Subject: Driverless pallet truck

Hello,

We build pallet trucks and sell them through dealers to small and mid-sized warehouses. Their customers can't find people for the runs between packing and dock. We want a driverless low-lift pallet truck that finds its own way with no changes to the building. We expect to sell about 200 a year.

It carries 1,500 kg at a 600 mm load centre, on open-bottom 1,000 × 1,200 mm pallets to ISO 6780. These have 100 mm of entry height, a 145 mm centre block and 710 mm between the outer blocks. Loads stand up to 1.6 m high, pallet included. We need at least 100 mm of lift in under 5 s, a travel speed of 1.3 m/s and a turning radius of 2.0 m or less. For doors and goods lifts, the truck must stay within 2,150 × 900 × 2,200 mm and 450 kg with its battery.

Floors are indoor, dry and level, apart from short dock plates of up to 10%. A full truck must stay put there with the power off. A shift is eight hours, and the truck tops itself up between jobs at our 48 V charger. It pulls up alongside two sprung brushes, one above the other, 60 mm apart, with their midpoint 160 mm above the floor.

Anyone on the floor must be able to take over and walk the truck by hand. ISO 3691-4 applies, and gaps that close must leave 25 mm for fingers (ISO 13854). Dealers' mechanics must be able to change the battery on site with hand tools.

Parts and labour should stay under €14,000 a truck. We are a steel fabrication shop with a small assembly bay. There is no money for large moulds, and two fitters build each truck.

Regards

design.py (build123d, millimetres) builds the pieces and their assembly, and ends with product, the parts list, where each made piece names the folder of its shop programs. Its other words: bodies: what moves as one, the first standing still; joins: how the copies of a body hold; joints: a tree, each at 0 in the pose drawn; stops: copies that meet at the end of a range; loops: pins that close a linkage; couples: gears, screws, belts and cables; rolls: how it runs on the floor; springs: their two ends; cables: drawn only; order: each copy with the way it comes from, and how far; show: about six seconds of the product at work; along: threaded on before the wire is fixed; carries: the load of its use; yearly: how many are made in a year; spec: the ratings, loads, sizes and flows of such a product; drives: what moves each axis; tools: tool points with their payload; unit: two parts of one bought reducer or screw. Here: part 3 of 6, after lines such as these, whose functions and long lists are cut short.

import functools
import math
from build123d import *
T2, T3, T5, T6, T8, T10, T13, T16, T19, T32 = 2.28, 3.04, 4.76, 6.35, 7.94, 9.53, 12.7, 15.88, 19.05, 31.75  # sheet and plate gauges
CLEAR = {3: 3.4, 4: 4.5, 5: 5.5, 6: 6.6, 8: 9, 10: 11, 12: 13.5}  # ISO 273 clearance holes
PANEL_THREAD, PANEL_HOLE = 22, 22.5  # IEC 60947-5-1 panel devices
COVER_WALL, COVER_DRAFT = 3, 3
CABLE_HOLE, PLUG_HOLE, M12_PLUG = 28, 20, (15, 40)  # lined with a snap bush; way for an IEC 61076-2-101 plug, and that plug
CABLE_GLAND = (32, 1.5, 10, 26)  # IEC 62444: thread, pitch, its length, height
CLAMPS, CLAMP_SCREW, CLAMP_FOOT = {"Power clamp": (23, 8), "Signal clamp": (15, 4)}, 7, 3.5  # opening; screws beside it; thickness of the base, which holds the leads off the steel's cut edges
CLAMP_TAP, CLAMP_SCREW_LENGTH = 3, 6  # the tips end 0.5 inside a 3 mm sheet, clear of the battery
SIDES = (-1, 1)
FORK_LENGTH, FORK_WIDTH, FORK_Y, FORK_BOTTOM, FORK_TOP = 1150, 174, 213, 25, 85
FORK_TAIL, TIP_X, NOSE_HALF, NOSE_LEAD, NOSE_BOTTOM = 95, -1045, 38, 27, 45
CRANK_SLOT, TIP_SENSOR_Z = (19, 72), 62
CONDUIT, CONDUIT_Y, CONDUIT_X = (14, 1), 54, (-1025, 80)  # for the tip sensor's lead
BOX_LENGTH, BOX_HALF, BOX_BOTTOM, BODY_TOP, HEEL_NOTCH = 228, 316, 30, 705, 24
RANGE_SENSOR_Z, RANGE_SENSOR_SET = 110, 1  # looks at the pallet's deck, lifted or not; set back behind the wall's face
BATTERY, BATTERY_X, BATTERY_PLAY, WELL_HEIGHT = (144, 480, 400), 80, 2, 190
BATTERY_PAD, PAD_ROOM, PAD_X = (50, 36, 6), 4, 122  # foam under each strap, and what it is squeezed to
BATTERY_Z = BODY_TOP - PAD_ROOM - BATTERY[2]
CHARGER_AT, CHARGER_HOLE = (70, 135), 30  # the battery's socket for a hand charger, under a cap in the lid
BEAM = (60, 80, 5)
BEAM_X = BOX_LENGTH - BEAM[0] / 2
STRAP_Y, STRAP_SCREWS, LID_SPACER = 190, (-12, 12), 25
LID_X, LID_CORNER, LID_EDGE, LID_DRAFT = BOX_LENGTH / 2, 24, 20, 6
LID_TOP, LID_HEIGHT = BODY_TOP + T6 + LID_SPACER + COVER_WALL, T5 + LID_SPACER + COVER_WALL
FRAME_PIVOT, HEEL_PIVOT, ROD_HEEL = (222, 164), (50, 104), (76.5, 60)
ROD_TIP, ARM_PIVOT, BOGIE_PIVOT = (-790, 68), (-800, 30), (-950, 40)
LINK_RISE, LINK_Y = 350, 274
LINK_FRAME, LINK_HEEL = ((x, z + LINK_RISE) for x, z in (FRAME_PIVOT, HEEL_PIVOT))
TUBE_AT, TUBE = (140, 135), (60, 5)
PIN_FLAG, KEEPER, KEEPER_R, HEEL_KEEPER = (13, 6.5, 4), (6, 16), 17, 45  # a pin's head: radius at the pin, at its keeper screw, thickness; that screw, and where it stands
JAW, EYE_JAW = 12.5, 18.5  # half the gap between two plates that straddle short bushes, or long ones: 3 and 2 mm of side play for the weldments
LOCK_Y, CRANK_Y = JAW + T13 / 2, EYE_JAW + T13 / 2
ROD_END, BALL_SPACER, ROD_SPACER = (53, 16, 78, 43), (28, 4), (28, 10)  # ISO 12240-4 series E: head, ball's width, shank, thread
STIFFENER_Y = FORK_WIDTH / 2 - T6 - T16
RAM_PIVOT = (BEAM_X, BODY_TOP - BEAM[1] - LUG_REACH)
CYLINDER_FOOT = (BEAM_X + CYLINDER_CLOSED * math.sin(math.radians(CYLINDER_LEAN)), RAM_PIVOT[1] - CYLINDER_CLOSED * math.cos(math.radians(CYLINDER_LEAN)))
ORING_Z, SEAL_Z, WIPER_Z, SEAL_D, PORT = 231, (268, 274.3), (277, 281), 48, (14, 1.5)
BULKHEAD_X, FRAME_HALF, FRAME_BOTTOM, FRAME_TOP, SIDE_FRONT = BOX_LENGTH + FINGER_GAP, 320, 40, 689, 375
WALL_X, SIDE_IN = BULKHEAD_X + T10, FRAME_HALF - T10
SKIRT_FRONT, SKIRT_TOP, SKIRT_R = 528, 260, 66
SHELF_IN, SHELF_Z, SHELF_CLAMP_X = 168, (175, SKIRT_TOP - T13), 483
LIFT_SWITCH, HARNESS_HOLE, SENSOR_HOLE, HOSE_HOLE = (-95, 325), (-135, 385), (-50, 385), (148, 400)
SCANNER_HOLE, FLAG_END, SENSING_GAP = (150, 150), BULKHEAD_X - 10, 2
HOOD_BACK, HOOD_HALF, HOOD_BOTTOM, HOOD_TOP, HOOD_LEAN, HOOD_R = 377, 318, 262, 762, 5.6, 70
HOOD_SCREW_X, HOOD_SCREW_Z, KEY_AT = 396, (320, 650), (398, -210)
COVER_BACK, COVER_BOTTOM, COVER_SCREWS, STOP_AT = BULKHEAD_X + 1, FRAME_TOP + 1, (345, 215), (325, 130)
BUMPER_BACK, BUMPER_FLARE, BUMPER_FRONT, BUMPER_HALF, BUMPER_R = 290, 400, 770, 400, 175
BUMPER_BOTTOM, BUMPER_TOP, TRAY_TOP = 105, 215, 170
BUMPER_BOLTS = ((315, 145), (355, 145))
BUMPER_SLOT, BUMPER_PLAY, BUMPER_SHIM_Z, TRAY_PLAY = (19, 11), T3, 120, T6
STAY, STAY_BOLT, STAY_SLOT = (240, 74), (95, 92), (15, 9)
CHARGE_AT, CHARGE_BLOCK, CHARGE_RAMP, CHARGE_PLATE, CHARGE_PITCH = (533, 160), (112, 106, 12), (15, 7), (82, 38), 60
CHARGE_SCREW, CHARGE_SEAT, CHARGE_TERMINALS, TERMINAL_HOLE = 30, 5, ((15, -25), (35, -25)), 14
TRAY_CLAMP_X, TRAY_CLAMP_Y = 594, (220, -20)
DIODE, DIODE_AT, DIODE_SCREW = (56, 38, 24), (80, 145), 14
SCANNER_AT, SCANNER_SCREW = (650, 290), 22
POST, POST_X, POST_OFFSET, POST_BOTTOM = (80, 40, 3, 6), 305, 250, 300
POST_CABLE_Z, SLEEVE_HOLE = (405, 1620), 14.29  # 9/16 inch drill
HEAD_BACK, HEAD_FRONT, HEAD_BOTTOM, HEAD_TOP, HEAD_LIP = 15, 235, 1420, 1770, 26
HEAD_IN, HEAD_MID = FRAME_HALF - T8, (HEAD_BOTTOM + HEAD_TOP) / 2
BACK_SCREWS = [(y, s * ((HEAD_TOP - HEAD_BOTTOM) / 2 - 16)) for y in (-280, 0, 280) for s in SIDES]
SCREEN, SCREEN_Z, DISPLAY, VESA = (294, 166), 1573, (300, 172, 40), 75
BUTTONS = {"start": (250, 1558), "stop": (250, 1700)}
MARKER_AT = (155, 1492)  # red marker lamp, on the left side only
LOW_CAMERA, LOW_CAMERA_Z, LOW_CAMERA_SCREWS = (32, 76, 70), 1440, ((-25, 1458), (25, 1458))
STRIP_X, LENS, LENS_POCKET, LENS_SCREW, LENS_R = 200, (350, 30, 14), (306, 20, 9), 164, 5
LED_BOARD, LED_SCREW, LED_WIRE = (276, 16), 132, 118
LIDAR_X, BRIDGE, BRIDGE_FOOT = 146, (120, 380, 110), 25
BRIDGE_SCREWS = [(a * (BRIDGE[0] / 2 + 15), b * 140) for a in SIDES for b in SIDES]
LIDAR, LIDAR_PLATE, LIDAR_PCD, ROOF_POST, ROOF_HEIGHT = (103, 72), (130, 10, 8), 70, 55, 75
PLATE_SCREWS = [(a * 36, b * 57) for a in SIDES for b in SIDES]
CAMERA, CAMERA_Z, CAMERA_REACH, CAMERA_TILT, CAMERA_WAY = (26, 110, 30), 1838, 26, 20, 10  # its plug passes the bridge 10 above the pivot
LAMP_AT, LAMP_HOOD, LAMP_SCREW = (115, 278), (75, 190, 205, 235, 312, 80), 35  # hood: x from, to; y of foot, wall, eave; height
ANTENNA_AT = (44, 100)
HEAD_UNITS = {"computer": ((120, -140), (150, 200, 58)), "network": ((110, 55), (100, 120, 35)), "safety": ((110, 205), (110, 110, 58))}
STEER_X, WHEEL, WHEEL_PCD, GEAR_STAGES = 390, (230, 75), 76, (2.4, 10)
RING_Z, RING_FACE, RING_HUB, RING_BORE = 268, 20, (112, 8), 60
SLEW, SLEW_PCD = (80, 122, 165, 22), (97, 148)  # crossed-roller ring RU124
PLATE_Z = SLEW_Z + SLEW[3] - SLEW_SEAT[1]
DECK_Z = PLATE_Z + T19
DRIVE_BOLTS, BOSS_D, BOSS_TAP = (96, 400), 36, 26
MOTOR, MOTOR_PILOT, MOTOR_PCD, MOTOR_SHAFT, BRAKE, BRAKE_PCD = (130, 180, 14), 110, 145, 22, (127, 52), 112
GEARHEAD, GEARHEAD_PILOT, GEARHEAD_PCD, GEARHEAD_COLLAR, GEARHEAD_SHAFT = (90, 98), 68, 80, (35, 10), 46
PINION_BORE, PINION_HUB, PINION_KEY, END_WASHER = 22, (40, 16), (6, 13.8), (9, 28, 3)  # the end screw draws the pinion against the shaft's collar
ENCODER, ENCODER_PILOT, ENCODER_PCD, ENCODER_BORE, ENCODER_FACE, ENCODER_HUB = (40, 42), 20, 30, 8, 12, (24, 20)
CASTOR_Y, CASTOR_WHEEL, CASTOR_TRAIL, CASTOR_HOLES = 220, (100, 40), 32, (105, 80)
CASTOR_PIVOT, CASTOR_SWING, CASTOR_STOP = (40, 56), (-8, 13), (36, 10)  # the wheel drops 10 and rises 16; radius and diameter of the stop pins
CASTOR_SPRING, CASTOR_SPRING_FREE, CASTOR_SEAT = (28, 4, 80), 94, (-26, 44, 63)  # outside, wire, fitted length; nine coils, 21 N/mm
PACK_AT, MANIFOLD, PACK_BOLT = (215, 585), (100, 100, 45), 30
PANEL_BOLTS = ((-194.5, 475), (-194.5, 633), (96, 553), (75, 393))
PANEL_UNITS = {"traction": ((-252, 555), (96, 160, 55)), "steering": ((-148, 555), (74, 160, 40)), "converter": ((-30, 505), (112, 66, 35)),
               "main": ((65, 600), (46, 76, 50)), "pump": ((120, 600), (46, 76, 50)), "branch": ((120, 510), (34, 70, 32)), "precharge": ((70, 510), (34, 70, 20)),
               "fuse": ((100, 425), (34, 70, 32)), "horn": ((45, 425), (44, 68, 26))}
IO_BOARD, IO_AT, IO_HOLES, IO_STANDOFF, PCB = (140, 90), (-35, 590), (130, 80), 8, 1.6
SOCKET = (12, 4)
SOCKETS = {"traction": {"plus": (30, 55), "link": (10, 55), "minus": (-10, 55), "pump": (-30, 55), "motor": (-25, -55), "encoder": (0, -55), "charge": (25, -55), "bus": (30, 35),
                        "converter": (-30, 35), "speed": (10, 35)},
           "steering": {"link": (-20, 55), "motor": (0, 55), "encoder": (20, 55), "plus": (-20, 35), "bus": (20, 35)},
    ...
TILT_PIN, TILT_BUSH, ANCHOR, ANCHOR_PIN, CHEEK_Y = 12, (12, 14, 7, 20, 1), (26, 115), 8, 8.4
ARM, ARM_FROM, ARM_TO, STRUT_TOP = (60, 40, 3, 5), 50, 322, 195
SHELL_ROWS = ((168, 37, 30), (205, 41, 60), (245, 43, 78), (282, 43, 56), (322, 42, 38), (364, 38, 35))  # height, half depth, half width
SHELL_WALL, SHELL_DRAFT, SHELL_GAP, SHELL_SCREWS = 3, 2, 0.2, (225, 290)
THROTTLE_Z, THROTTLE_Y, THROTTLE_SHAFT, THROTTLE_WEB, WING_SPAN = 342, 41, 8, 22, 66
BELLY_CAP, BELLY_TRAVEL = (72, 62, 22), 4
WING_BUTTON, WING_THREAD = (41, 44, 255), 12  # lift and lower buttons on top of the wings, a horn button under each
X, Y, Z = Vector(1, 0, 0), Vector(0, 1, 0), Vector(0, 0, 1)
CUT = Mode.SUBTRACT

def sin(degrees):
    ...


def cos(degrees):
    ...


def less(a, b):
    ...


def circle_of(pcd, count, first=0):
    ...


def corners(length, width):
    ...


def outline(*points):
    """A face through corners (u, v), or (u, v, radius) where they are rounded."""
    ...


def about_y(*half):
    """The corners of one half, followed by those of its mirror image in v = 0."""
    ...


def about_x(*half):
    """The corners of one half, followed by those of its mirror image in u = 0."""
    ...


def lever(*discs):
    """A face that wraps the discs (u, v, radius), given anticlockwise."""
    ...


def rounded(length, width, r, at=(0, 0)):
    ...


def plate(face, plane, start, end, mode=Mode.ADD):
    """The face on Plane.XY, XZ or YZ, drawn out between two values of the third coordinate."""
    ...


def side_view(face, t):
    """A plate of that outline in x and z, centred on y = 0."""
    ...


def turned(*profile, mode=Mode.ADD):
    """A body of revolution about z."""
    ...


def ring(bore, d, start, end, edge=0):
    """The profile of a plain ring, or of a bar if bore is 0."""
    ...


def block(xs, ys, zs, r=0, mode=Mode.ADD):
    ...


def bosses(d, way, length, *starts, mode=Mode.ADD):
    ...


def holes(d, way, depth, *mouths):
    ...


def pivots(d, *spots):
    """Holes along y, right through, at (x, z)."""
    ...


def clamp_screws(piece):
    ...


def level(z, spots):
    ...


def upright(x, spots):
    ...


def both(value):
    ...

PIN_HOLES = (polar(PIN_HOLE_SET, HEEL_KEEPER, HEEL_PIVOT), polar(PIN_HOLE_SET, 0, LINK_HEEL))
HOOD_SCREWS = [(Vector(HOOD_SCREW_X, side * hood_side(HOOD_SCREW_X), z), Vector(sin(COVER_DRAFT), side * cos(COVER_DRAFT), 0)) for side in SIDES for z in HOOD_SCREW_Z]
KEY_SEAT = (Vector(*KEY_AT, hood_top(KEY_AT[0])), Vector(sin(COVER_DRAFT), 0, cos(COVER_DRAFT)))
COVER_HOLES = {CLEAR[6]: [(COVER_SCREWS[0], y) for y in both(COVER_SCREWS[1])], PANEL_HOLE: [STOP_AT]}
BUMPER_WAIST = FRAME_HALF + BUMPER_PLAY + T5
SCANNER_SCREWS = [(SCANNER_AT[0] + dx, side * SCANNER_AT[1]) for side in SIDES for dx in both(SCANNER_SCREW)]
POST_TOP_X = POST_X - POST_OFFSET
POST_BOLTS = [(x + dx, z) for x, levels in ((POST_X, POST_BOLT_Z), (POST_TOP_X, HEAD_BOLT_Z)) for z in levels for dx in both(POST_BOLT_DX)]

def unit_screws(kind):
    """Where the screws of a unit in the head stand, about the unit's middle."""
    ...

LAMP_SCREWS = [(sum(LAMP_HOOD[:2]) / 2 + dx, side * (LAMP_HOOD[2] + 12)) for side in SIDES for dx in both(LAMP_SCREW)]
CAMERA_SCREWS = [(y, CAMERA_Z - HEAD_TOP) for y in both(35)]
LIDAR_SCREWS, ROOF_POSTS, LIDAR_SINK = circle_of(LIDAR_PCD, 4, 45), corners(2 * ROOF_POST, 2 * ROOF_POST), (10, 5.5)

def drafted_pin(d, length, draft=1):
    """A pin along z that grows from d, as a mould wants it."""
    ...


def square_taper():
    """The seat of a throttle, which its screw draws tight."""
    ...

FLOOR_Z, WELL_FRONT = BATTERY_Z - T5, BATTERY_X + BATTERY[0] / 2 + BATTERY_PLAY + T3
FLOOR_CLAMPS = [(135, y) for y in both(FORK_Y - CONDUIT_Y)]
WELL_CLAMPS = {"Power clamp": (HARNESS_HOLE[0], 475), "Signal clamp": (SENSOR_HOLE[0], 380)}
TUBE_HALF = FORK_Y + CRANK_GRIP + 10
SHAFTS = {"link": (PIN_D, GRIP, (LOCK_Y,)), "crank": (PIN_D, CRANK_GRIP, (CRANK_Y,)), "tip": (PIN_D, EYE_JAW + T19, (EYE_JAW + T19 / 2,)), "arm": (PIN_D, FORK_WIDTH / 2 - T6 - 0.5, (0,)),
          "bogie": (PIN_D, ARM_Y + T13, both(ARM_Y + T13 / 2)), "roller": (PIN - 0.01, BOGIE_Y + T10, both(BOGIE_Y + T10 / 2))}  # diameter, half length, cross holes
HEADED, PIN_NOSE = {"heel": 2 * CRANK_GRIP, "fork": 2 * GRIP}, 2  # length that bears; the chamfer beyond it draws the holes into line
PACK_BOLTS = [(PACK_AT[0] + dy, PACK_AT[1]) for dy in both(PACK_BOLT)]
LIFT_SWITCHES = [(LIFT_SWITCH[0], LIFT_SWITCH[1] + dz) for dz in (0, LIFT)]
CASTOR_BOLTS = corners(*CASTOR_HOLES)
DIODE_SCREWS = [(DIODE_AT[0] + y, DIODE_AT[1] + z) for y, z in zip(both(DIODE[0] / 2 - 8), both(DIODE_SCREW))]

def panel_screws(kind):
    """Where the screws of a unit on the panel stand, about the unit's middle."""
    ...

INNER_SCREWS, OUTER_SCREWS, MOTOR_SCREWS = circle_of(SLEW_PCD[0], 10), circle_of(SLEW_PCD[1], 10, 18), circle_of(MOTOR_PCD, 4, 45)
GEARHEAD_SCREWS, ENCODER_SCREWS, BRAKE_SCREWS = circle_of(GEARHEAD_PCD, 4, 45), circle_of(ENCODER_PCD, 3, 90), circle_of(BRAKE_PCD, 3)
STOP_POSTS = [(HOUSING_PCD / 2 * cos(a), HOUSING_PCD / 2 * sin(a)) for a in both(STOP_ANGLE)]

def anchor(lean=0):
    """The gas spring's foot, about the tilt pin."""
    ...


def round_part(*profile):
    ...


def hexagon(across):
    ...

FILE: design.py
def make_power_pack():
    length, width, height = MANIFOLD
    with BuildPart() as pack:
        Box(length, width, height)
        turned((0, -130), (90, -130, 8), (90, -height / 2), (0, -height / 2))  # tank
        turned((0, height / 2), (80, height / 2), (80, 140, 5), (50, 140), (50, 148, 3), (0, 148))  # motor
        bosses(16, X, 14, (length / 2, 10, 0))
        block((length / 2 + 14, length / 2 + 50), (-8, 28), both(18), 4)  # lowering valve
        bosses(18, X, 12, (length / 2, -28, 0))  # relief valve
        bosses(18, Z, 22, (length / 2 - 11, width / 2 - 11, height / 2))  # filler, reached with the hood off
        bosses(10, X, 16, *((36, y, 115) for y in both(14)))  # terminals
        holes(8, X, 18, *((-length / 2, y, 0) for y in both(PACK_BOLT)))
        holes(PORT[0], Y, 14, (PACK_PORT, -width / 2, 0))
    return pack.part


PACK_PORT, BATTERY_PLUG = 32, (-55, 50, 47, 22)  # socket and plug lie on the battery, under the lid: from x, to x, width, height


def make_battery():
    length, width, height = BATTERY
    with BuildPart() as battery:
        block(both(length / 2), both(width / 2), (0, height), 6)
        block(BATTERY_PLUG[:2], [HARNESS_HOLE[0] + y for y in both(BATTERY_PLUG[2] / 2)], (height, height + BATTERY_PLUG[3]), 2)
        bosses(CHARGER_HOLE - 4, Z, BATTERY_PLUG[3], (CHARGER_AT[0] - BATTERY_X, CHARGER_AT[1], height))
        for y in both(55):  # hand holds
            block(both(18), (y - 45, y + 45), (height - 25, height), 8, CUT)
    return battery.part


AXLE_Z, GEARBOX_Y, HUB_Y = WHEEL[0] / 2, (44, 104), (-6, 8, 22)
WHEEL_BOLTS = circle_of(WHEEL_PCD, 5, 90)
SHAFT_Z, MESH_Z, LAYSHAFT_Y = DECK_Z - 58, (242, 254), 68
INPUT_D = 2 * LAYSHAFT_Y / (1 + GEAR_STAGES[0])


def gearbox_shafts(room=0):
    """The profiles of input, layshaft and output, with plain blanks for their gears; with room, the hollows that they run in."""
    low, high, wheel = MESH_Z[0] - room, MESH_Z[1] + room, 2 * LAYSHAFT_Y - INPUT_D - 0.4
    shafts = ([(0, low), (INPUT_D, low), (INPUT_D, high), (34, high), (34, PLATE_Z), (0, PLATE_Z)],
              [(0, AXLE_Z + 24 - room), (22, AXLE_Z + 24 - room), (22, low), (wheel, low), (wheel, high), (0, high)],
              [(0, HUB_Y[2]), (40, HUB_Y[2]), (40, 79.4 - room), (104, 79.4 - room), (104, 92 + room), (0, 92 + room)])
    return [[(d and d + 2 * room, z) for d, z in shaft] for shaft in shafts]


def make_gearbox():
    with BuildPart() as case:
        plate(lever((0, 0, 72), (0, LAYSHAFT_Y, 53)), Plane.XY, WHEEL[0] + 8, RING_Z - 6)
        turned((0, RING_Z - 6), (120, RING_Z - 6), (120, RING_Z), (RING_BORE - 0.05, RING_Z), (RING_BORE - 0.05, RING_Z + 8, 1), (0, RING_Z + 8))
        plate(lever((0, AXLE_Z, 60), (22, WHEEL[0] - 6, 16), (-22, WHEEL[0] - 6, 16)), Plane.XZ, *GEARBOX_Y)
        bosses(76, -Y, 18, (0, GEARBOX_Y[0], AXLE_Z))
        for seat, hollow in zip((Location(), Pos(0, LAYSHAFT_Y, 0), Plane((0, 0, AXLE_Z), z_dir=Y).location), gearbox_shafts(0.15)):
            add(seat * round_part(*hollow), mode=CUT)
        holes(5, -Z, 12.5, *level(RING_Z, INNER_SCREWS))
    return case.part


def make_gearbox_input():
    with BuildPart() as sleeve:
        turned(*gearbox_shafts()[0])
        holes(MOTOR_SHAFT, Z, 60, (0, 0, SHAFT_Z - 1))
        block((0, 13.8), both(3), (SHAFT_Z - 1, PLATE_Z), mode=CUT)
    return sleeve.part


def make_gearbox_layshaft():
    return round_part(*gearbox_shafts()[1])


def make_gearbox_output():
    with BuildPart() as shaft:
        turned(*gearbox_shafts()[2])
        turned((0, HUB_Y[0]), (49.9, HUB_Y[0], 1), (49.9, HUB_Y[1]), (100, HUB_Y[1]), (100, HUB_Y[2]), (0, HUB_Y[2]))
        holes(10, Z, HUB_Y[2] - HUB_Y[1], *level(HUB_Y[1], WHEEL_BOLTS))
    return shaft.part


def make_wheel_rim():
    half = WHEEL[1] / 2
    with BuildPart() as rim:
        turned((50, HUB_Y[0]), (160, HUB_Y[0]), (168, -half), (186, -half), (186, half), (168, half), (160, HUB_Y[1]), (50, HUB_Y[1]))
        holes(CLEAR[10], Z, HUB_Y[1] - HUB_Y[0], *level(HUB_Y[0], WHEEL_BOLTS))
    return rim.part


def make_tyre():
    half = WHEEL[1] / 2
    return round_part((186, -half), (WHEEL[0], -half, 4), (WHEEL[0], half, 4), (186, half))


ROTOR = (62, 30, 140)


def make_traction_motor():
    side, length, flange = MOTOR
    with BuildPart() as motor:
        block(both(side / 2), both(side / 2), (0, flange), 14)
        turned((0, -5), (MOTOR_PILOT - 0.05, -5, 0.5), (MOTOR_PILOT - 0.05, 0), (side - 4, 0), (side - 4, length, 2), (0, length))
        block((0, side / 2 + 22), both(22), (110, 160), 4)  # power and encoder plugs
        holes(MOTOR_SHAFT + 0.2, Z, length + 5, (0, 0, -5))
        holes(ROTOR[0] + 1, Z, ROTOR[2] - ROTOR[1] + 0.2, (0, 0, ROTOR[1] - 0.1))
        holes(CLEAR[8], Z, flange, *level(0, MOTOR_SCREWS))
        holes(6, -Z, 14, *level(length, BRAKE_SCREWS))
    return motor.part


def make_motor_rotor():
    with BuildPart() as rotor:
        turned(*ring(0, MOTOR_SHAFT - 0.01, SHAFT_Z - DECK_Z, MOTOR[1] + 24, 1))
        turned(*ring(0, *ROTOR))
        block((0, 13.5), both(2.99), (SHAFT_Z - DECK_Z + 3, -20))  # DIN 6885 keys
        block((0, 13.5), both(2.99), (MOTOR[1] + 4, MOTOR[1] + 22))
    return rotor.part


def make_brake():
    d, height = BRAKE
    with BuildPart() as brake:
        turned((34, 0), (d, 0), (d, height, 2), (34, height), (34, 22.2), (96, 22.2), (96, 5.8), (34, 5.8))
        holes(CLEAR[6], Z, height, *level(0, BRAKE_SCREWS))
    return brake.part


def make_brake_disc():
    with BuildPart() as disc:
        turned(*ring(MOTOR_SHAFT, 94, 6, 22))
        block((0, 13.8), both(3), (6, 22), mode=CUT)
    return disc.part


def make_slewing_ring(bore, d, spots):
    with BuildPart() as race:
        turned(*ring(bore, d, 0, SLEW[3], 0.5))
        holes(CLEAR[5], Z, SLEW[3], *level(0, spots))
    return race.part


def make_steering_motor():
    d, length = GEARHEAD
    with BuildPart() as motor:
        turned((0, -6), (GEARHEAD_PILOT - 0.05, -6, 0.5), (GEARHEAD_PILOT - 0.05, 0), (d, 0), (d, length, 2), (0, length))
        block(both(30), both(30), (length, length + 125), 7)
        block(both(12), both(22), (length + 125, length + 135), 3)  # plugs
        holes(GEARHEAD_COLLAR[0] + 0.2, Z, 46, (0, 0, -6))
        holes(6, Z, 12, *level(0, GEARHEAD_SCREWS))
    return motor.part


SHAFT_TAP = 19  # DIN 332 D centre hole, M8


def make_steering_shaft():
    d, (collar, drop) = PINION_BORE - 0.01, GEARHEAD_COLLAR
    with BuildPart() as shaft:
        turned((0, -GEARHEAD_SHAFT), (d, -GEARHEAD_SHAFT, 1), (d, -drop), (collar, -drop), (collar, 39.8, 1), (0, 39.8))
        block((0, PINION_KEY[1] - 0.3), both(PINION_KEY[0] / 2 - 0.01), (2 - GEARHEAD_SHAFT, -drop - 2))
        holes(8, Z, SHAFT_TAP, (0, 0, -GEARHEAD_SHAFT))
    return shaft.part


def make_encoder():
    d, length = ENCODER
    with BuildPart() as encoder:
        turned((0, -5), (ENCODER_PILOT - 0.05, -5), (ENCODER_PILOT - 0.05, 0), (d, 0), (d, length, 2), (0, length))
        holes(ENCODER_BORE + 0.2, Z, 25, (0, 0, -5))
        holes(3, Z, 10, *level(0, ENCODER_SCREWS))
    return encoder.part


def make_encoder_shaft():
    with BuildPart() as shaft:
        turned(*ring(0, ENCODER_BORE - 0.02, -45, 19.8, 0.5))
        block((-5, 0.5 - ENCODER_BORE / 2), both(5), (-45, -22), mode=CUT)
    return shaft.part


def make_castor_plate():
    with BuildPart() as top:
        block(both(135 / 2), both(110 / 2), (-6, 0), 8)
        turned((0, -14), (64, -14), (64, -6), (0, -6))
        holes(20.2, Z, 12, (0, 0, -14))
        holes(CLEAR[8], -Z, 6, *level(0, CASTOR_BOLTS))
    return top.part


def castor_stop(swing=0):
    """Where a stop pin stands in the arm's slot at that swing."""
    return (CASTOR_PIVOT[0] - CASTOR_STOP[0] * cos(swing), CASTOR_PIVOT[1] - CASTOR_STOP[0] * sin(swing))


CASTOR_CHEEK = (CASTOR_WHEEL[1] / 2 + 1, CASTOR_WHEEL[1] / 2 + 5)
CASTOR_SEATS = [(CASTOR_SEAT[0], y, CASTOR_SEAT[2]) for y in both(CASTOR_SEAT[1])]


def make_castor_fork():
    (x, z), top, roof, leg = CASTOR_PIVOT, SHELF_Z[0] - 14.1, CASTOR_SEAT[2] + CASTOR_SPRING[2], CASTOR_CHEEK[1] + 0.3
    with BuildPart() as fork:
        turned((0, roof), (68, roof), (68, top), (20, top), (20, top + 12), (0, top + 12))
        plate(outline(*about_y((-42, -60, 8), (-10, -60, 8), (36, -leg - 5))), Plane.XY, roof, roof + 6)
        bosses(18, -Z, 8, *level(roof, [seat[:2] for seat in CASTOR_SEATS]))
        bosses(12, Y, 2 * leg, (x, -leg, z))
        for side in SIDES:
            plate(outline((36, roof), (-6, roof), (-6, z - 14, 8), (x + 16, z - 14, 12)), Plane.XZ, *sorted((side * leg, side * (leg + 5))))
            bosses(CASTOR_STOP[1], -Y * side, 4, (castor_stop()[0], side * leg, z))
    return fork.part


def make_castor_arm():
    (x, z), (inner, outer), axle = CASTOR_PIVOT, CASTOR_CHEEK, CASTOR_WHEEL[0] / 2
    with BuildPart() as arm:
        for side, (seat_x, seat_y, seat_z) in zip(SIDES, CASTOR_SEATS):
            plate(lever((-CASTOR_TRAIL, axle, 20), (x, z, 17)), Plane.XZ, *sorted((side * inner, side * outer)))
            block((seat_x - 15, seat_x + 15), (side * outer, seat_y + side * 15), (seat_z - 6, seat_z))
        bosses(18, Z, 6, *CASTOR_SEATS)
        bosses(12, Y, 2 * outer, (-CASTOR_TRAIL, -outer, axle))
        bosses(22, Y, 2 * outer, (x, -outer, z))
        pivots(12.1, CASTOR_PIVOT)
        with BuildSketch(Plane.XZ):
            SlotArc(Edge.make_three_point_arc(*(castor_stop(swing) for swing in (CASTOR_SWING[0], 0, CASTOR_SWING[1]))), CASTOR_STOP[1] + 0.2)
        extrude(amount=outer, both=True, mode=CUT)
    return arm.part


def make_castor_wheel():
    d, width = CASTOR_WHEEL
    return round_part((12.1, -width / 2 - 0.8), (24, -width / 2 - 0.8), (24, -width / 2), (d, -width / 2, 3), (d, width / 2, 3), (24, width / 2), (24, width / 2 + 0.8),
                      (12.1, width / 2 + 0.8))


def make_panel_unit(kind):
    """A drive, converter, contactor, fuse holder or horn on its foot flange."""
    width, height, depth = PANEL_UNITS[kind][1]
    with BuildPart() as unit:
        block(both(width / 2), both(height / 2), (0, 4), 3)
        block(both(width / 2), both(height / 2 - 12), (4, depth), 20 if kind == "horn" else 3)
        holes(CLEAR[4], Z, 4, *level(0, panel_screws(kind)))
        bosses(SOCKET[0], Z, SOCKET[1], *level(depth, SOCKETS[kind].values()))
        if width > 50:  # cooling ribs
            for x in range(-15 if kind == "converter" else 12 - width // 2, width // 2 - 8, 10):
                block((x, x + 4), (-min(height / 2, 45), min(height / 2, 25)), (depth - 6, depth), mode=CUT)
    return unit.part


def make_head_unit(kind):
    length, width, height = HEAD_UNITS[kind][1]
    with BuildPart() as unit:
        block(both(length / 2), both(width / 2), (0, height), 5)
        holes(4, Z, 10, *level(0, unit_screws(kind)))
        bosses(SOCKET[0], Z, SOCKET[1], *level(height, SOCKETS[kind].values()))
        if kind == "computer":  # cooling ribs
            for y in range(15 - width // 2, width // 2 - 45, 14):
                block(both(length / 2), (y, y + 7), (height - 10, height), mode=CUT)
    return unit.part


def make_display():
    width, height, depth = DISPLAY
    with BuildPart() as display:
        block(both(width / 2), both(height / 2), (-depth, 0), 3)
        block(both(width / 2 + 9), both(height / 2 + 9), (0, 3), 5)
        block(both(SCREEN[0] / 2 + 1.5), both(SCREEN[1] / 2 + 1.5), (1, 3), mode=CUT)
        holes(4, Z, 10, *level(-depth, corners(VESA, VESA)))  # VESA 75
    return display.part


def make_screen():
    with BuildPart() as screen:
        block(both(SCREEN[0] / 2), both(SCREEN[1] / 2), (1, 3))
    return screen.part


def make_panel_device(*head, depth=36):
    """A button, lamp, key switch or antenna on a 22 mm stem."""
    return round_part((0, -depth), (19, -depth), (19, -14), (PANEL_THREAD, -14), (PANEL_THREAD, 0), *head, (0, head[-1][1]))


def make_stop_button():
    return make_panel_device((30, 0), (30, 14), (20, 14), (20, 24), (40, 24), (40, 31), (30, 37))


def make_lamp():
    return make_panel_device((48, 0), (48, 12), (45, 12), (45, 40), (38, 52), (22, 58), depth=24)


def make_wing_button():
    return round_part((0, -18), (WING_THREAD, -18), (WING_THREAD, 0), (17.5, 0), (17.5, 3, 1), (12, 3), (12, 6, 1.5), (0, 6))


def make_cable_gland(*ways):
    """With a split insert that grips each lead, given as (place, diameter)."""
    d, _, length, height = CABLE_GLAND
    with BuildPart() as gland:
        turned((d - 6, -length), (d, -length, 1), (d, 0), (d + 3, 0), (d + 3, height, 4), (0, height), (0, 8), (d - 6, 8))
        plate(hexagon(d + 4) - Face(Wire.make_circle(d / 2)), Plane.XY, 0, 6)
        for y, size in ways:
            holes(size, Z, height, (0, y, 0))
    return gland.part


def make_cable_clamp(piece):
    width, height = CLAMPS[piece]
    with BuildPart() as clamp:
        block(both(5), both(width / 2 + CLAMP_SCREW + 5), (0, CLAMP_FOOT), 3)
        block(both(5), both(width / 2 + 2.5), (0, CLAMP_FOOT + height + 3))
        block(both(5), both(width / 2), (CLAMP_FOOT, CLAMP_FOOT + height), mode=CUT)
        holes(CLEAR[CLAMP_TAP], Z, CLAMP_FOOT, *((0, y, 0) for y in clamp_screws(piece)))
    return clamp.part


def make_lidar():
    d, height = LIDAR
    with BuildPart() as lidar:
        turned((0, 0), (d, 0), (d, 16), (60, 16), (60, height - 14), (d - 4, height - 14), (d - 4, height, 3), (0, height))
        holes(5, Z, 10, *level(0, LIDAR_SCREWS))
    return lidar.part


def make_lidar_window():
    return round_part(*ring(60, LIDAR[0] - 5, 16, LIDAR[1] - 14))


def make_depth_camera():
    depth, width, height = CAMERA
    with BuildPart() as camera:
        side_view(rounded(depth, height, 6, (4, 0)), width)
        holes(12, -X, 1, *((depth / 2 + 4, y, 0) for y in (-35, 0, 35)))
        bosses(M12_PLUG[0], -X, M12_PLUG[1], (4 - depth / 2, 0, 0))
        for side in SIDES:
            holes(4, -Y * side, 10, (0, side * width / 2, 0))
    return camera.part


def make_low_camera():
    depth, width, height = LOW_CAMERA
    with BuildPart() as camera:
        plate(rounded(width, height, 10), Plane.YZ, 0, depth)
        chamfer(camera.faces().sort_by(Axis.X)[-1].edges(), 3)
        holes(20, -X, 2, (depth, 0, 6))
        bosses(M12_PLUG[0], -X, M12_PLUG[1], (0, 0, LOW_CAMERA_SCREWS[0][1] - LOW_CAMERA_Z))
        holes(4, X, 10, *((0, y, z - LOW_CAMERA_Z) for y, z in LOW_CAMERA_SCREWS))
    return camera.part


def make_scanner():
    with BuildPart() as scanner:
        block(both(30), both(30), (-62, 0), 5)
        turned((0, -95), (44, -95, 3), (54, -62), (0, -62))
        holes(5, -Z, 10, *((x, 0, 0) for x in both(SCANNER_SCREW)))
    return scanner.part


def make_charge_plate():
    """Its bevelled edges are moulded into the block."""
    with BuildPart() as contact:
        extrude(Plane((0, CHARGE_BLOCK[2] - T3, 0), x_dir=X, z_dir=Y) * rounded(*CHARGE_PLATE, 3), T3, taper=25)
    return contact.part


def make_charge_contacts():
    """The insulating block, with a sleeved terminal behind each plate's link; y runs out from the bumper."""
    (length, height, depth), (run, rise) = CHARGE_BLOCK, CHARGE_RAMP
    plates = [Pos(0, 0, z) * make_charge_plate() for z in both(CHARGE_PITCH / 2)]
    with BuildPart() as contacts:
        plate(outline(*about_x((length / 2, 0), (length / 2, depth - rise), (length / 2 - run, depth))), Plane.XY, *both(height / 2))
        add(plates, mode=CUT)
        bosses(TERMINAL_HOLE - 1, -Y, 20, *((x, 0, z) for x, z in CHARGE_TERMINALS))
        holes(CLEAR[6], Y, depth, *((x, 0, 0) for x in both(CHARGE_SCREW)))
        holes(11, Y, depth, *((x, CHARGE_SEAT, 0) for x in both(CHARGE_SCREW)))
    return contacts.part


def make_charge_diode():
    length, width, height = DIODE
    with BuildPart() as diode:
        block(both(length / 2), both(width / 2), (0, 4), 3)
        block(both(length / 2), both(DIODE_SCREW - 5), (4, height), 2)
        holes(CLEAR[4], Z, 4, *((*less(spot, DIODE_AT), 0) for spot in DIODE_SCREWS))
    return diode.part


def make_post_plug():
    depth, width, wall, r = POST
    with BuildPart() as plug:
        block(both(depth / 2), both(width / 2), (0, 3), r)
        block(both(depth / 2 - wall), both(width / 2 - wall), (-14, 0), r - wall)
        block(both(depth / 2 - wall - 2), both(width / 2 - wall - 2), (-14, 0), 1, CUT)
    return plug.part


def make_round_plug(bore, head, length, lip):
    """Drawn as fitted, with its soft ribs laid flat against the bore."""
    shank = bore + 0.06
    return round_part((0, 0), (shank - 4, 0), (shank - 4, -length), (shank, -length, 0.8), (shank, 0), (head, 0), (head, lip, 1), (0, lip))


def make_tiller_encoder():
    with BuildPart() as encoder:
        turned(*ring(30.2, 52, -20, 0))
        for x, y in STOP_POSTS:
            plate(lever((x / 2, y / 2, 7), (x, y, 6)), Plane.XY, -2, 0)
        holes(30.2, -Z, 20, (0, 0, 0))
        holes(CLEAR[5], -Z, 2, *level(0, STOP_POSTS))
    return encoder.part


STRUT_LENGTH = math.dist(anchor(), (0, STRUT_TOP))


def make_strut_body():
    with BuildPart() as body:
        bosses(16, Y, 33, (0, -16.5, 0))
        turned((0, -6), (10, -6), (10, -14), (19, -14), (19, -122), (8.1, -122), (8.1, -24), (0, -24))
        pivots(ANCHOR_PIN + 0.1, (0, 0))
    return body.part


def make_strut_rod():
    with BuildPart() as rod:
        bosses(16, Y, 15, (0, -7.5, -STRUT_LENGTH))
        bosses(8, Z, STRUT_LENGTH - 6 - 70, (0, 0, 6 - STRUT_LENGTH))
        pivots(ANCHOR_PIN + 0.1, (0, -STRUT_LENGTH))
    return rod.part

MODULE_TOP, CAP_Z = SHELL_ROWS[-1][0] - SHELL_WALL, SHELL_ROWS[-1][0] + BELLY_TRAVEL


def make_control_module():
    depth, width, wall, r = ARM
    with BuildPart() as module:
        block(both(depth / 2), both(width / 2), (ARM_TO, MODULE_TOP - 1), r)
        block(both(depth / 2 - wall - 0.1), both(width / 2 - wall - 0.1), (ARM_TO - 14, ARM_TO), r - wall)
        pivots(12.2, (0, THROTTLE_Z))
        holes(8.1, -Z, 11, (0, 0, MODULE_TOP))
    return module.part


def make_belly_plunger():
    """Its knurled stud bites into the cap."""
    with BuildPart() as plunger:
        turned(*ring(0, 8, MODULE_TOP - 11 + BELLY_TRAVEL, CAP_Z))
        add(Pos(0, 0, CAP_Z) * drafted_pin(8.06, BELLY_CAP[2] - SHELL_WALL, -0.6))
    return plunger.part


def make_throttle_shaft():
    with BuildPart() as shaft:
        turned(*ring(0, 12, -THROTTLE_Y, THROTTLE_Y))
        for side in SIDES:
            add(Plane((0, 0, side * THROTTLE_Y), x_dir=X, z_dir=Z * side) * square_taper())
            holes(4, -Z * side, 12, (0, 0, side * (THROTTLE_Y + THROTTLE_WEB - SHELL_WALL)))
    return shaft.part


# ======== Where each copy stands, and on which body

PLACES, BODIES, SCREWS = {}, {"drive frame": []}, {}
HAND = {-1: "right", 1: "left"}


def place(piece, body, *locations):
    """Notes copies of a piece, and gives their names."""
    known = PLACES.setdefault(piece, [])
    names = [f"{piece}-{len(known) + k + 1}" for k in range(len(locations))]
    known += locations
    BODIES.setdefault(body, []).extend(names)
    return names


def facing(point, way, x_dir=None):
    return Plane(Vector(*point), x_dir=x_dir, z_dir=way).location


def screws(piece, size, body, way, *seats, on=Location()):
    """Screws of size (standard, diameter, length), whose heads look along way."""
    SCREWS[piece] = size
    return place(piece, body, *(on * facing(seat, way) for seat in seats))


def at_pivot(pivot, y=0):
    return Pos(pivot[0], y, pivot[1])


def bushed(body, pivot, y, t=T19, piece="Bush"):
    """The two bushes of a thick lug."""
    return place(piece, body, *(facing((pivot[0], y + side * t / 2, pivot[1]), Y * side) for side in SIDES))


def pinned(body, pivot, y, side, angle=90, kind="link"):
    """A pin that goes in toward that side, and its spring pin, which goes in from that direction."""
    out = Vector(cos(angle), 0, sin(angle))
    return (place(f"{kind.title()} pin", body, facing((pivot[0], y, pivot[1]), -Y * side, out))[0],
            place("Spring pin", body, facing((pivot[0], y - side * SHAFTS[kind][2][0], pivot[1]), out))[0])


def kept(body, pivot, y, side, angle, kind="fork"):
    """A headed pin that goes in from that side, and its keeper screw, which stands in that direction."""
    seat = facing((pivot[0], y + side * HEADED[kind] / 2, pivot[1]), Y * side, Vector(cos(angle), 0, sin(angle)))
    return place(f"{kind.title()} pin", body, seat)[0], screws("Keeper screw", (BUTTON, *KEEPER), body, Z, (KEEPER_R, 0, PIN_FLAG[2]), on=seat)


def cable_clamp(piece, body, point, way, run):
    """A clamp on a face that looks along way, over leads that lie along run; and its screws."""
    seat = facing(point, way, run)
    return place(piece, body, seat)[0], screws("Clamp screw", (BUTTON, CLAMP_TAP, CLAMP_SCREW_LENGTH), body, Z, *((0, y, CLAMP_FOOT) for y in clamp_screws(piece)), on=seat)


def ball_spacers(body, pivot, y, piece="Ball spacer"):
    """The two rings that centre a rod end between its plates."""
    return place(piece, body, *(facing((pivot[0], y + side * (ROD_END[1] / 2 + 0.1), pivot[1]), Y * side) for side in SIDES))


def panel_device(piece, point, way, wall, body="drive frame"):
    """A 22 mm device and the nut behind its panel."""
    return place(piece, body, facing(point, way))[0], place("Panel nut", body, facing(Vector(*point) - way * wall, -way))[0]


CAP, BUTTON, SET, WASHERED = "ISO4762", "ISO7380", "ISO4026", "washered"
FRAME, FORKS, STEERED, TURNTABLE_BODY, TILLER = "drive frame", "fork frame", "steered gearbox", "turntable", "tiller"
STRADDLE = both(LOCK_Y)

# Drive frame
place("Bulkhead", FRAME, Pos(BULKHEAD_X, 0, 0))
place("Side plate", FRAME, *(Pos(0, y, 0) for y in both(FRAME_HALF - T10 / 2)))
place("Skirt", FRAME, Location())
for piece, z in zip(("Castor shelf", "Drive shelf"), SHELF_Z):
    place(piece, FRAME, *(Pos(0, 0, z + T13 / 2) * Rot(90 - 90 * side, 0, 0) for side in SIDES))
place("Gap guard", FRAME, *(Pos(0, y, 0) for y in both(FRAME_HALF + T3 / 2)))
shelf_clamps = [cable_clamp("Power clamp", FRAME, (SHELF_CLAMP_X, side * SHELF_IN, SHELF_Z[1] + T13 / 2), -Y * side, Z) for side in SIDES]
place("Power gland", FRAME, facing((WALL_X, *HARNESS_HOLE), X, Z))
place("Signal gland", FRAME, facing((WALL_X, *SENSOR_HOLE), X, Z))
place("Frame lug", FRAME, *(at_pivot(FRAME_PIVOT, y) * Rot(0, 0, 180) for y in both(FORK_Y)))
place("Link lug", FRAME, *(at_pivot(LINK_FRAME, y + dy) * Rot(0, 0, 180) for y in both(LINK_Y) for dy in STRADDLE))
place("Cylinder lug", FRAME, *(at_pivot(CYLINDER_FOOT, dy) for dy in STRADDLE))
place("Hood rail", FRAME, *(Pos(spot - out * (COVER_WALL + T6 / 2) + Z * (sum(HOOD_SCREW_Z) / 2 - spot.Z)) * Rot(0, 0, -side * COVER_DRAFT) for side,
                            (spot, out) in zip(SIDES, HOOD_SCREWS[::2])))
frame_bushes = [bush for y in both(FORK_Y) for bush in bushed(FRAME, FRAME_PIVOT, y, T32, "Long bush")]
place("Lift switch", FRAME, *(facing((FLAG_END + SENSING_GAP + 30, y, z), X) for y, z in LIFT_SWITCHES))
lift_nuts = place("Switch nut", FRAME, *(facing((WALL_X, y, z), X) for y, z in LIFT_SWITCHES))
for s in SIDES:
    place("Castor plate", FRAME, Pos(STEER_X, s * CASTOR_Y, SHELF_Z[0]))
    place("Castor fork", f"{HAND[s]} castor", Pos(STEER_X, s * CASTOR_Y, 0))
    place("Castor arm", f"{HAND[s]} castor arm", Pos(STEER_X, s * CASTOR_Y, 0))
    place("Castor spring", f"{HAND[s]} castor", *(Pos(STEER_X + x, s * CASTOR_Y + y, z) for x, y, z in CASTOR_SEATS))
    place("Castor wheel", f"{HAND[s]} castor wheel", facing((STEER_X - CASTOR_TRAIL, s * CASTOR_Y, CASTOR_WHEEL[0] / 2), Y))
    screws("Castor screw", (CAP, 8, 16), FRAME, -Z, *((STEER_X + x, s * CASTOR_Y + y, SHELF_Z[0] - 6) for x, y in CASTOR_BOLTS))
    place("Drive boss", FRAME, *(Pos(STEER_X + x, s * DRIVE_BOLTS[1] / 2, SKIRT_TOP) for x in both(DRIVE_BOLTS[0] / 2)))
PACK = Vector(WALL_X + MANIFOLD[0] / 2, *PACK_AT)
place("Power pack", FRAME, Pos(PACK))
place("Elbow", FRAME, facing(PACK + Vector(PACK_PORT, -MANIFOLD[1] / 2, 0), -Y, -Z))
screws("Pack screw", (BUTTON, 8, 25), FRAME, -X, *upright(BULKHEAD_X, PACK_BOLTS))

# Electrical panel
PANEL_X = WALL_X + T5
PANEL_PIECES = {"traction": "Traction drive", "steering": "Steering drive", "converter": "Converter", "main": "Main contactor", "pump": "Pump contactor", "fuse": "Fuse holder",
                "branch": "Branch fuse holder", "precharge": "Precharge resistor", "horn": "Horn"}
place("Electrical panel", FRAME, Pos(WALL_X, 0, 0))
screws("Panel screw", (CAP, 6, 12), FRAME, X, *upright(PANEL_X, PANEL_BOLTS))
for kind, ((y, z), _) in PANEL_UNITS.items():
    place(PANEL_PIECES[kind], FRAME, facing((PANEL_X, y, z), X, Y))
    screws("Unit screw", (CAP, 4, 8), FRAME, X, *((PANEL_X + 4, y + dy, z + dz) for dy, dz in panel_screws(kind)))
IO_SPOTS = [(IO_AT[0] + y, IO_AT[1] + z) for y, z in corners(*IO_HOLES)]
place("Board spacer", FRAME, *(facing(spot, X) for spot in upright(PANEL_X, IO_SPOTS)))
place("IO board", FRAME, facing((PANEL_X + IO_STANDOFF, *IO_AT), X, Y))
io_screws = screws("Board screw", (BUTTON, 3, 6), FRAME, X, *upright(PANEL_X + IO_STANDOFF + PCB, IO_SPOTS))

# Covers and bumper
place("Hood", FRAME, Location())
for spot, out in HOOD_SCREWS:
    screws("Hood screw", (WASHERED, 6, 10), FRAME, out, spot)
key_switch = panel_device("Key switch", *KEY_SEAT, COVER_WALL)
place("Top cover", FRAME, Location())
screws("Cover screw", (WASHERED, 6, 10), FRAME, Z, *level(HOOD_TOP, COVER_HOLES[CLEAR[6]]))
body_stop = panel_device("Stop button", (*STOP_AT, HOOD_TOP), Z, COVER_WALL)
place("Bumper band", FRAME, Location())
place("Bumper tray", FRAME, Pos(0, 0, TRAY_TOP - T3))
place("Bumper stay", FRAME, Pos(SKIRT_FRONT, 0, 0))
for s in SIDES:
    place("Bumper shim", FRAME, Pos(0, s * (FRAME_HALF + BUMPER_PLAY / 2), 0))
    screws("Bumper screw", (WASHERED, 8, 20), FRAME, Y * s, *((x, s * BUMPER_WAIST, z) for x, z in BUMPER_BOLTS))
    screws("Stay screw", (WASHERED, 6, 16), FRAME, X, (SKIRT_FRONT + T6, s * STAY_BOLT[0], STAY_BOLT[1]))
    place("Scanner", FRAME, Pos(SCANNER_AT[0], s * SCANNER_AT[1], TRAY_TOP - T3))
screws("Scanner screw", (BUTTON, 5, 10), FRAME, Z, *level(TRAY_TOP, SCANNER_SCREWS))
FLANK = at_pivot(CHARGE_AT, BUMPER_HALF)
place("Charge contacts", FRAME, FLANK)
place("Charge plate", FRAME, *(FLANK * Pos(0, 0, z) for z in both(CHARGE_PITCH / 2)))
screws("Contact screw", (BUTTON, 6, 10), FRAME, Y, *((x, CHARGE_SEAT, 0) for x in both(CHARGE_SCREW)), on=FLANK)
tray_clamps = [cable_clamp("Power clamp", FRAME, (TRAY_CLAMP_X, y, TRAY_TOP - T3), -Z, Y) for y in TRAY_CLAMP_Y]
place("Charge diode", FRAME, facing((SKIRT_FRONT + T6, *DIODE_AT), X, Y))
screws("Diode screw", (CAP, 4, 10), FRAME, X, *upright(SKIRT_FRONT + T6 + 4, DIODE_SCREWS))

# Posts and head
POST_Y = FRAME_HALF + POST[1] / 2
post_sleeves, post_screws, post_plugs = {}, {}, {}
for s in SIDES:
    place(f"{HAND[s].title()} post", FRAME, Pos(0, s * POST_Y, 0))
    post_sleeves[s] = place("Post sleeve", FRAME, *(facing((x, s * POST_Y, z), Y * s) for x, z in POST_BOLTS))
    post_screws[s] = screws("Post screw", (BUTTON, 8, 50), FRAME, Y * s, *((x, s * (FRAME_HALF + POST[1]), z) for x, z in POST_BOLTS))
    post_plugs[s] = place("Post plug", FRAME, facing((POST_X, s * POST_Y, POST_BOTTOM), -Z, X), facing((POST_TOP_X, s * POST_Y, HEAD_TOP), Z, X))
    place(f"{HAND[s].title()} head side", FRAME, Pos(0, s * (FRAME_HALF - T8 / 2), 0))
    strip = facing((STRIP_X, s * FRAME_HALF, HEAD_MID), Y * s, Z)
    place("LED board", FRAME, strip)
    place("Lens", FRAME, strip)
    screws("Strip screw", (BUTTON, 3, 6), FRAME, Z, *((x, 0, PCB) for x in both(LED_SCREW)), on=strip)
    screws("Lens screw", (BUTTON, 4, 20), FRAME, Z, *((x, 0, LENS[2]) for x in both(LENS_SCREW)), on=strip)
    place("Lamp hood", FRAME, Pos(sum(LAMP_HOOD[:2]) / 2, 0, HEAD_TOP) * Rot(0, 0, 90 - 90 * s))
place("Head shell", FRAME, Location())
place("Head back", FRAME, Pos(HEAD_BACK, 0, HEAD_MID))
screws("Back screw", (BUTTON, 5, 8), FRAME, -X, *((HEAD_BACK, y, HEAD_MID + z) for y, z in BACK_SCREWS))
place("Display", FRAME, facing((HEAD_FRONT, 0, SCREEN_Z), X, Y))
place("Screen", FRAME, facing((HEAD_FRONT, 0, SCREEN_Z), X, Y))
place("Display clamp", FRAME, Pos(HEAD_FRONT - DISPLAY[2], 0, SCREEN_Z))
screws("Display screw", (CAP, 4, 10), FRAME, -X, *((HEAD_FRONT - DISPLAY[2] - T2, y, SCREEN_Z + z) for y, z in corners(VESA, VESA)))
head_devices = [panel_device("Start button", (HEAD_FRONT, *BUTTONS["start"]), X, T2), panel_device("Stop button", (HEAD_FRONT, *BUTTONS["stop"]), X, T2),
                *(panel_device(lamp, (LAMP_AT[0], s * LAMP_AT[1], HEAD_TOP), Z, T2) for s, lamp in zip(SIDES, ("Red lamp", "Green lamp"))),
                *(panel_device("Antenna", (ANTENNA_AT[0], y, HEAD_TOP), Z, T2) for y in both(ANTENNA_AT[1])),
                panel_device("Marker lamp", (MARKER_AT[0], FRAME_HALF, MARKER_AT[1]), Y, T8)]
place("Low camera", FRAME, Pos(HEAD_FRONT, 0, LOW_CAMERA_Z))
screws("Low camera screw", (CAP, 4, 10), FRAME, -X, *upright(HEAD_FRONT - T2, LOW_CAMERA_SCREWS))
HEAD_PIECES = {"computer": "Computer", "network": "Network switch", "safety": "Safety controller"}
for kind, ((x, y), _) in HEAD_UNITS.items():
    place(HEAD_PIECES[kind], FRAME, Pos(x, y, HEAD_BOTTOM + T2))
    screws("Floor screw", (BUTTON, 4, 10), FRAME, -Z, *((x + dx, y + dy, HEAD_BOTTOM) for dx, dy in unit_screws(kind)))
screws("Lamp hood screw", (BUTTON, 5, 8), FRAME, Z, *level(HEAD_TOP + T2, LAMP_SCREWS))
MAST, LIDAR_Z = Pos(LIDAR_X, 0, HEAD_TOP), BRIDGE[2] + LIDAR_PLATE[1]
place("Sensor bridge", FRAME, MAST)
screws("Foot screw", (BUTTON, 5, 8), FRAME, Z, *level(T2, BRIDGE_SCREWS), on=MAST)
place("Lidar plate", FRAME, MAST * Pos(0, 0, BRIDGE[2]))
screws("Plate screw", (BUTTON, 5, 16), FRAME, Z, *level(LIDAR_Z, PLATE_SCREWS), on=MAST)
place("Lidar", FRAME, MAST * Pos(0, 0, LIDAR_Z))
place("Lidar window", FRAME, MAST * Pos(0, 0, LIDAR_Z))
screws("Lidar screw", (CAP, 5, 12), FRAME, -Z, *level(BRIDGE[2] + LIDAR_SINK[1], LIDAR_SCREWS), on=MAST)
place("Roof post", FRAME, *(MAST * Pos(x, y, LIDAR_Z) for x, y in ROOF_POSTS))
place("Lidar roof", FRAME, MAST * Pos(0, 0, LIDAR_Z + ROOF_HEIGHT))
screws("Roof screw", (BUTTON, 5, 12), FRAME, Z, *level(LIDAR_Z + ROOF_HEIGHT + T5, ROOF_POSTS), on=MAST)
CAMERA_SEAT = Pos(LIDAR_X + BRIDGE[0] / 2, 0, CAMERA_Z)
place("Camera bracket", FRAME, CAMERA_SEAT)
screws("Camera bracket screw", (BUTTON, 4, 8), FRAME, X, *((T2, y, 0) for y, _ in CAMERA_SCREWS), on=CAMERA_SEAT)
place("Depth camera", FRAME, CAMERA_SEAT * Pos(CAMERA_REACH, 0, 0) * Rot(0, CAMERA_TILT, 0))
for s in SIDES:
    screws("Camera screw", (BUTTON, 4, 10), FRAME, Y * s, (CAMERA_REACH, s * (CAMERA[1] / 2 + T2), 0), on=CAMERA_SEAT)
shell_nuts = place("Rivet bush", FRAME, *(facing((HEAD_BACK + 2 * T2, y, HEAD_MID + z), X) for y, z in BACK_SCREWS),
                   *(facing(spot, -Z) for spot in level(HEAD_TOP - T2, LAMP_SCREWS + [(LIDAR_X + x, y) for x, y in BRIDGE_SCREWS])))
bridge_nuts = place("Rivet bush", FRAME, *(MAST * facing(spot, -Z) for spot in level(BRIDGE[2] - T2, PLATE_SCREWS)))
bridge_nuts += place("Small rivet bush", FRAME, *(MAST * facing(spot, -X) for spot in upright(BRIDGE[0] / 2 - T2, CAMERA_SCREWS)))

# Snap bushes in the cable holes, each with the piece that it is pressed into
HEAD_SIDES = ["Right head side-1", "Left head side-1"]
snap_bushes = {wall: place("Cable bush", FRAME, *(facing(*mouth) for mouth in mouths)) for wall, mouths in {
    "Bulkhead-1": [((WALL_X, *HOSE_HOLE), X)],
    "Skirt-1": [((SKIRT_FRONT, y, SCANNER_HOLE[1]), X) for y in both(SCANNER_HOLE[0])],
    "Head shell-1": [((LIDAR_X, 0, HEAD_TOP), Z)],
    "Camera bracket-1": [((LIDAR_X + BRIDGE[0] / 2 + T2, 0, CAMERA_Z + CAMERA_WAY), X)],
    **{f"Side plate-{k}": [((POST_X, s * SIDE_IN, POST_CABLE_Z[0]), -Y * s)] for k, s in enumerate(SIDES, 1)},
    **{side: [((POST_TOP_X, s * HEAD_IN, POST_CABLE_Z[1]), -Y * s)] for side, s in zip(HEAD_SIDES, SIDES)}}.items()}

# Fork frame
place("Battery box", FORKS, Location())
place("Battery floor", FORKS, Pos(0, 0, FLOOR_Z))
place("Battery well", FORKS, Pos(0, 0, BATTERY_Z))
place("Cross beam", FORKS, Pos(BEAM_X, 0, BODY_TOP - BEAM[1] / 2))
place("Lift flag", FORKS, Pos(WELL_FRONT, LIFT_SWITCH[0], LIFT_SWITCH[1] - 20))
place("Fork lug", FORKS, *(at_pivot(LINK_HEEL, y + dy) for y in both(LINK_Y) for dy in STRADDLE), *(at_pivot(RAM_PIVOT, dy) * Rot(0, 90, 0) for dy in STRADDLE))
place("Range sensor", FORKS, facing((RANGE_SENSOR_SET, 0, RANGE_SENSOR_Z), -X))
place("Range sensor nut", FORKS, facing((T6, 0, RANGE_SENSOR_Z), X))
tip_nuts = place("Switch nut", FORKS, *(facing((T5 - FORK_LENGTH, y, TIP_SENSOR_Z), X) for y in both(FORK_Y)))
place("Battery", FORKS, Pos(BATTERY_X, 0, BATTERY_Z))
place("Lid", FORKS, Pos(LID_X, 0, LID_TOP - LID_HEIGHT))
place("Blanking plug", FORKS, *(facing((x, s * BOX_HALF, z), Y * s) for s in SIDES for x, z in PIN_HOLES))
place("Socket cap", FORKS, Pos(*CHARGER_AT, LID_TOP))
box_clamps = [*(cable_clamp("Signal clamp", FORKS, (*spot, FLOOR_Z), -Z, X) for spot in FLOOR_CLAMPS),
              *(cable_clamp(piece, FORKS, (WELL_FRONT, *spot), X, Z) for piece, spot in WELL_CLAMPS.items())]
CONDUIT_Z = FORK_TOP - T6 - CONDUIT[0] / 2
fork_bushes = []
for s in SIDES:
    y = s * FORK_Y
    place("Fork", FORKS, Pos(0, y, 0))
    place("Conduit", FORKS, facing((0, y - s * CONDUIT_Y, CONDUIT_Z), X))
    place("Tip plate", FORKS, Pos(TIP_X, y, FORK_TOP - T6))
    place("Nose band", FORKS, Pos(TIP_X, y, 0))
    place("Tip sensor", FORKS, facing((-FORK_LENGTH, y, TIP_SENSOR_Z), -X))
    place("Stiffener", FORKS, *(at_pivot(ARM_PIVOT, y + dy) for dy in both(STIFFENER_Y + T16 / 2)))
    place("Fork cheek", FORKS, Pos(0, s * (FORK_Y - FORK_WIDTH / 2 - T10 / 2), 0))
    place("Heel packer", FORKS, Pos(0, s * (FORK_Y + FORK_WIDTH / 2 + T10 / 2), 0))
    place("Heel lug", FORKS, at_pivot(HEEL_PIVOT, y))
    fork_bushes += bushed(FORKS, HEEL_PIVOT, y, T32, "Long bush")
    fork_bushes += place("Long bush", FORKS, *(facing((ARM_PIVOT[0], y + k * STIFFENER_Y, ARM_PIVOT[1]), -Y * k) for k in SIDES))
    place("Battery strap", FORKS, Pos(BEAM_X, s * STRAP_Y, BODY_TOP))
    place("Battery pad", FORKS, facing((PAD_X, s * STRAP_Y, BODY_TOP), -Z, X))
    screws("Strap screw", (BUTTON, 5, 12), FORKS, Z, *((BEAM_X + x, s * STRAP_Y, BODY_TOP + T6) for x in STRAP_SCREWS))
    place("Lid spacer", FORKS, Pos(LID_X, s * STRAP_Y, BODY_TOP + T6))
    screws("Lid screw", (WASHERED, 6, 12), FORKS, Z, (LID_X, s * STRAP_Y, LID_TOP))

# Linkage
place("Torque tube", "rocker", facing((TUBE_AT[0], 0, TUBE_AT[1]), Y))
place("Tube plug", "rocker", *(facing((TUBE_AT[0], s * TUBE_HALF, TUBE_AT[1]), Y * s) for s in SIDES))
side_shims = {pivot: place("Side shim", "rocker", *(facing((pivot[0], -FORK_Y + s * EYE_JAW, pivot[1]), -Y * s) for s in SIDES)) for pivot in (HEEL_PIVOT, FRAME_PIVOT)}
leg = {}
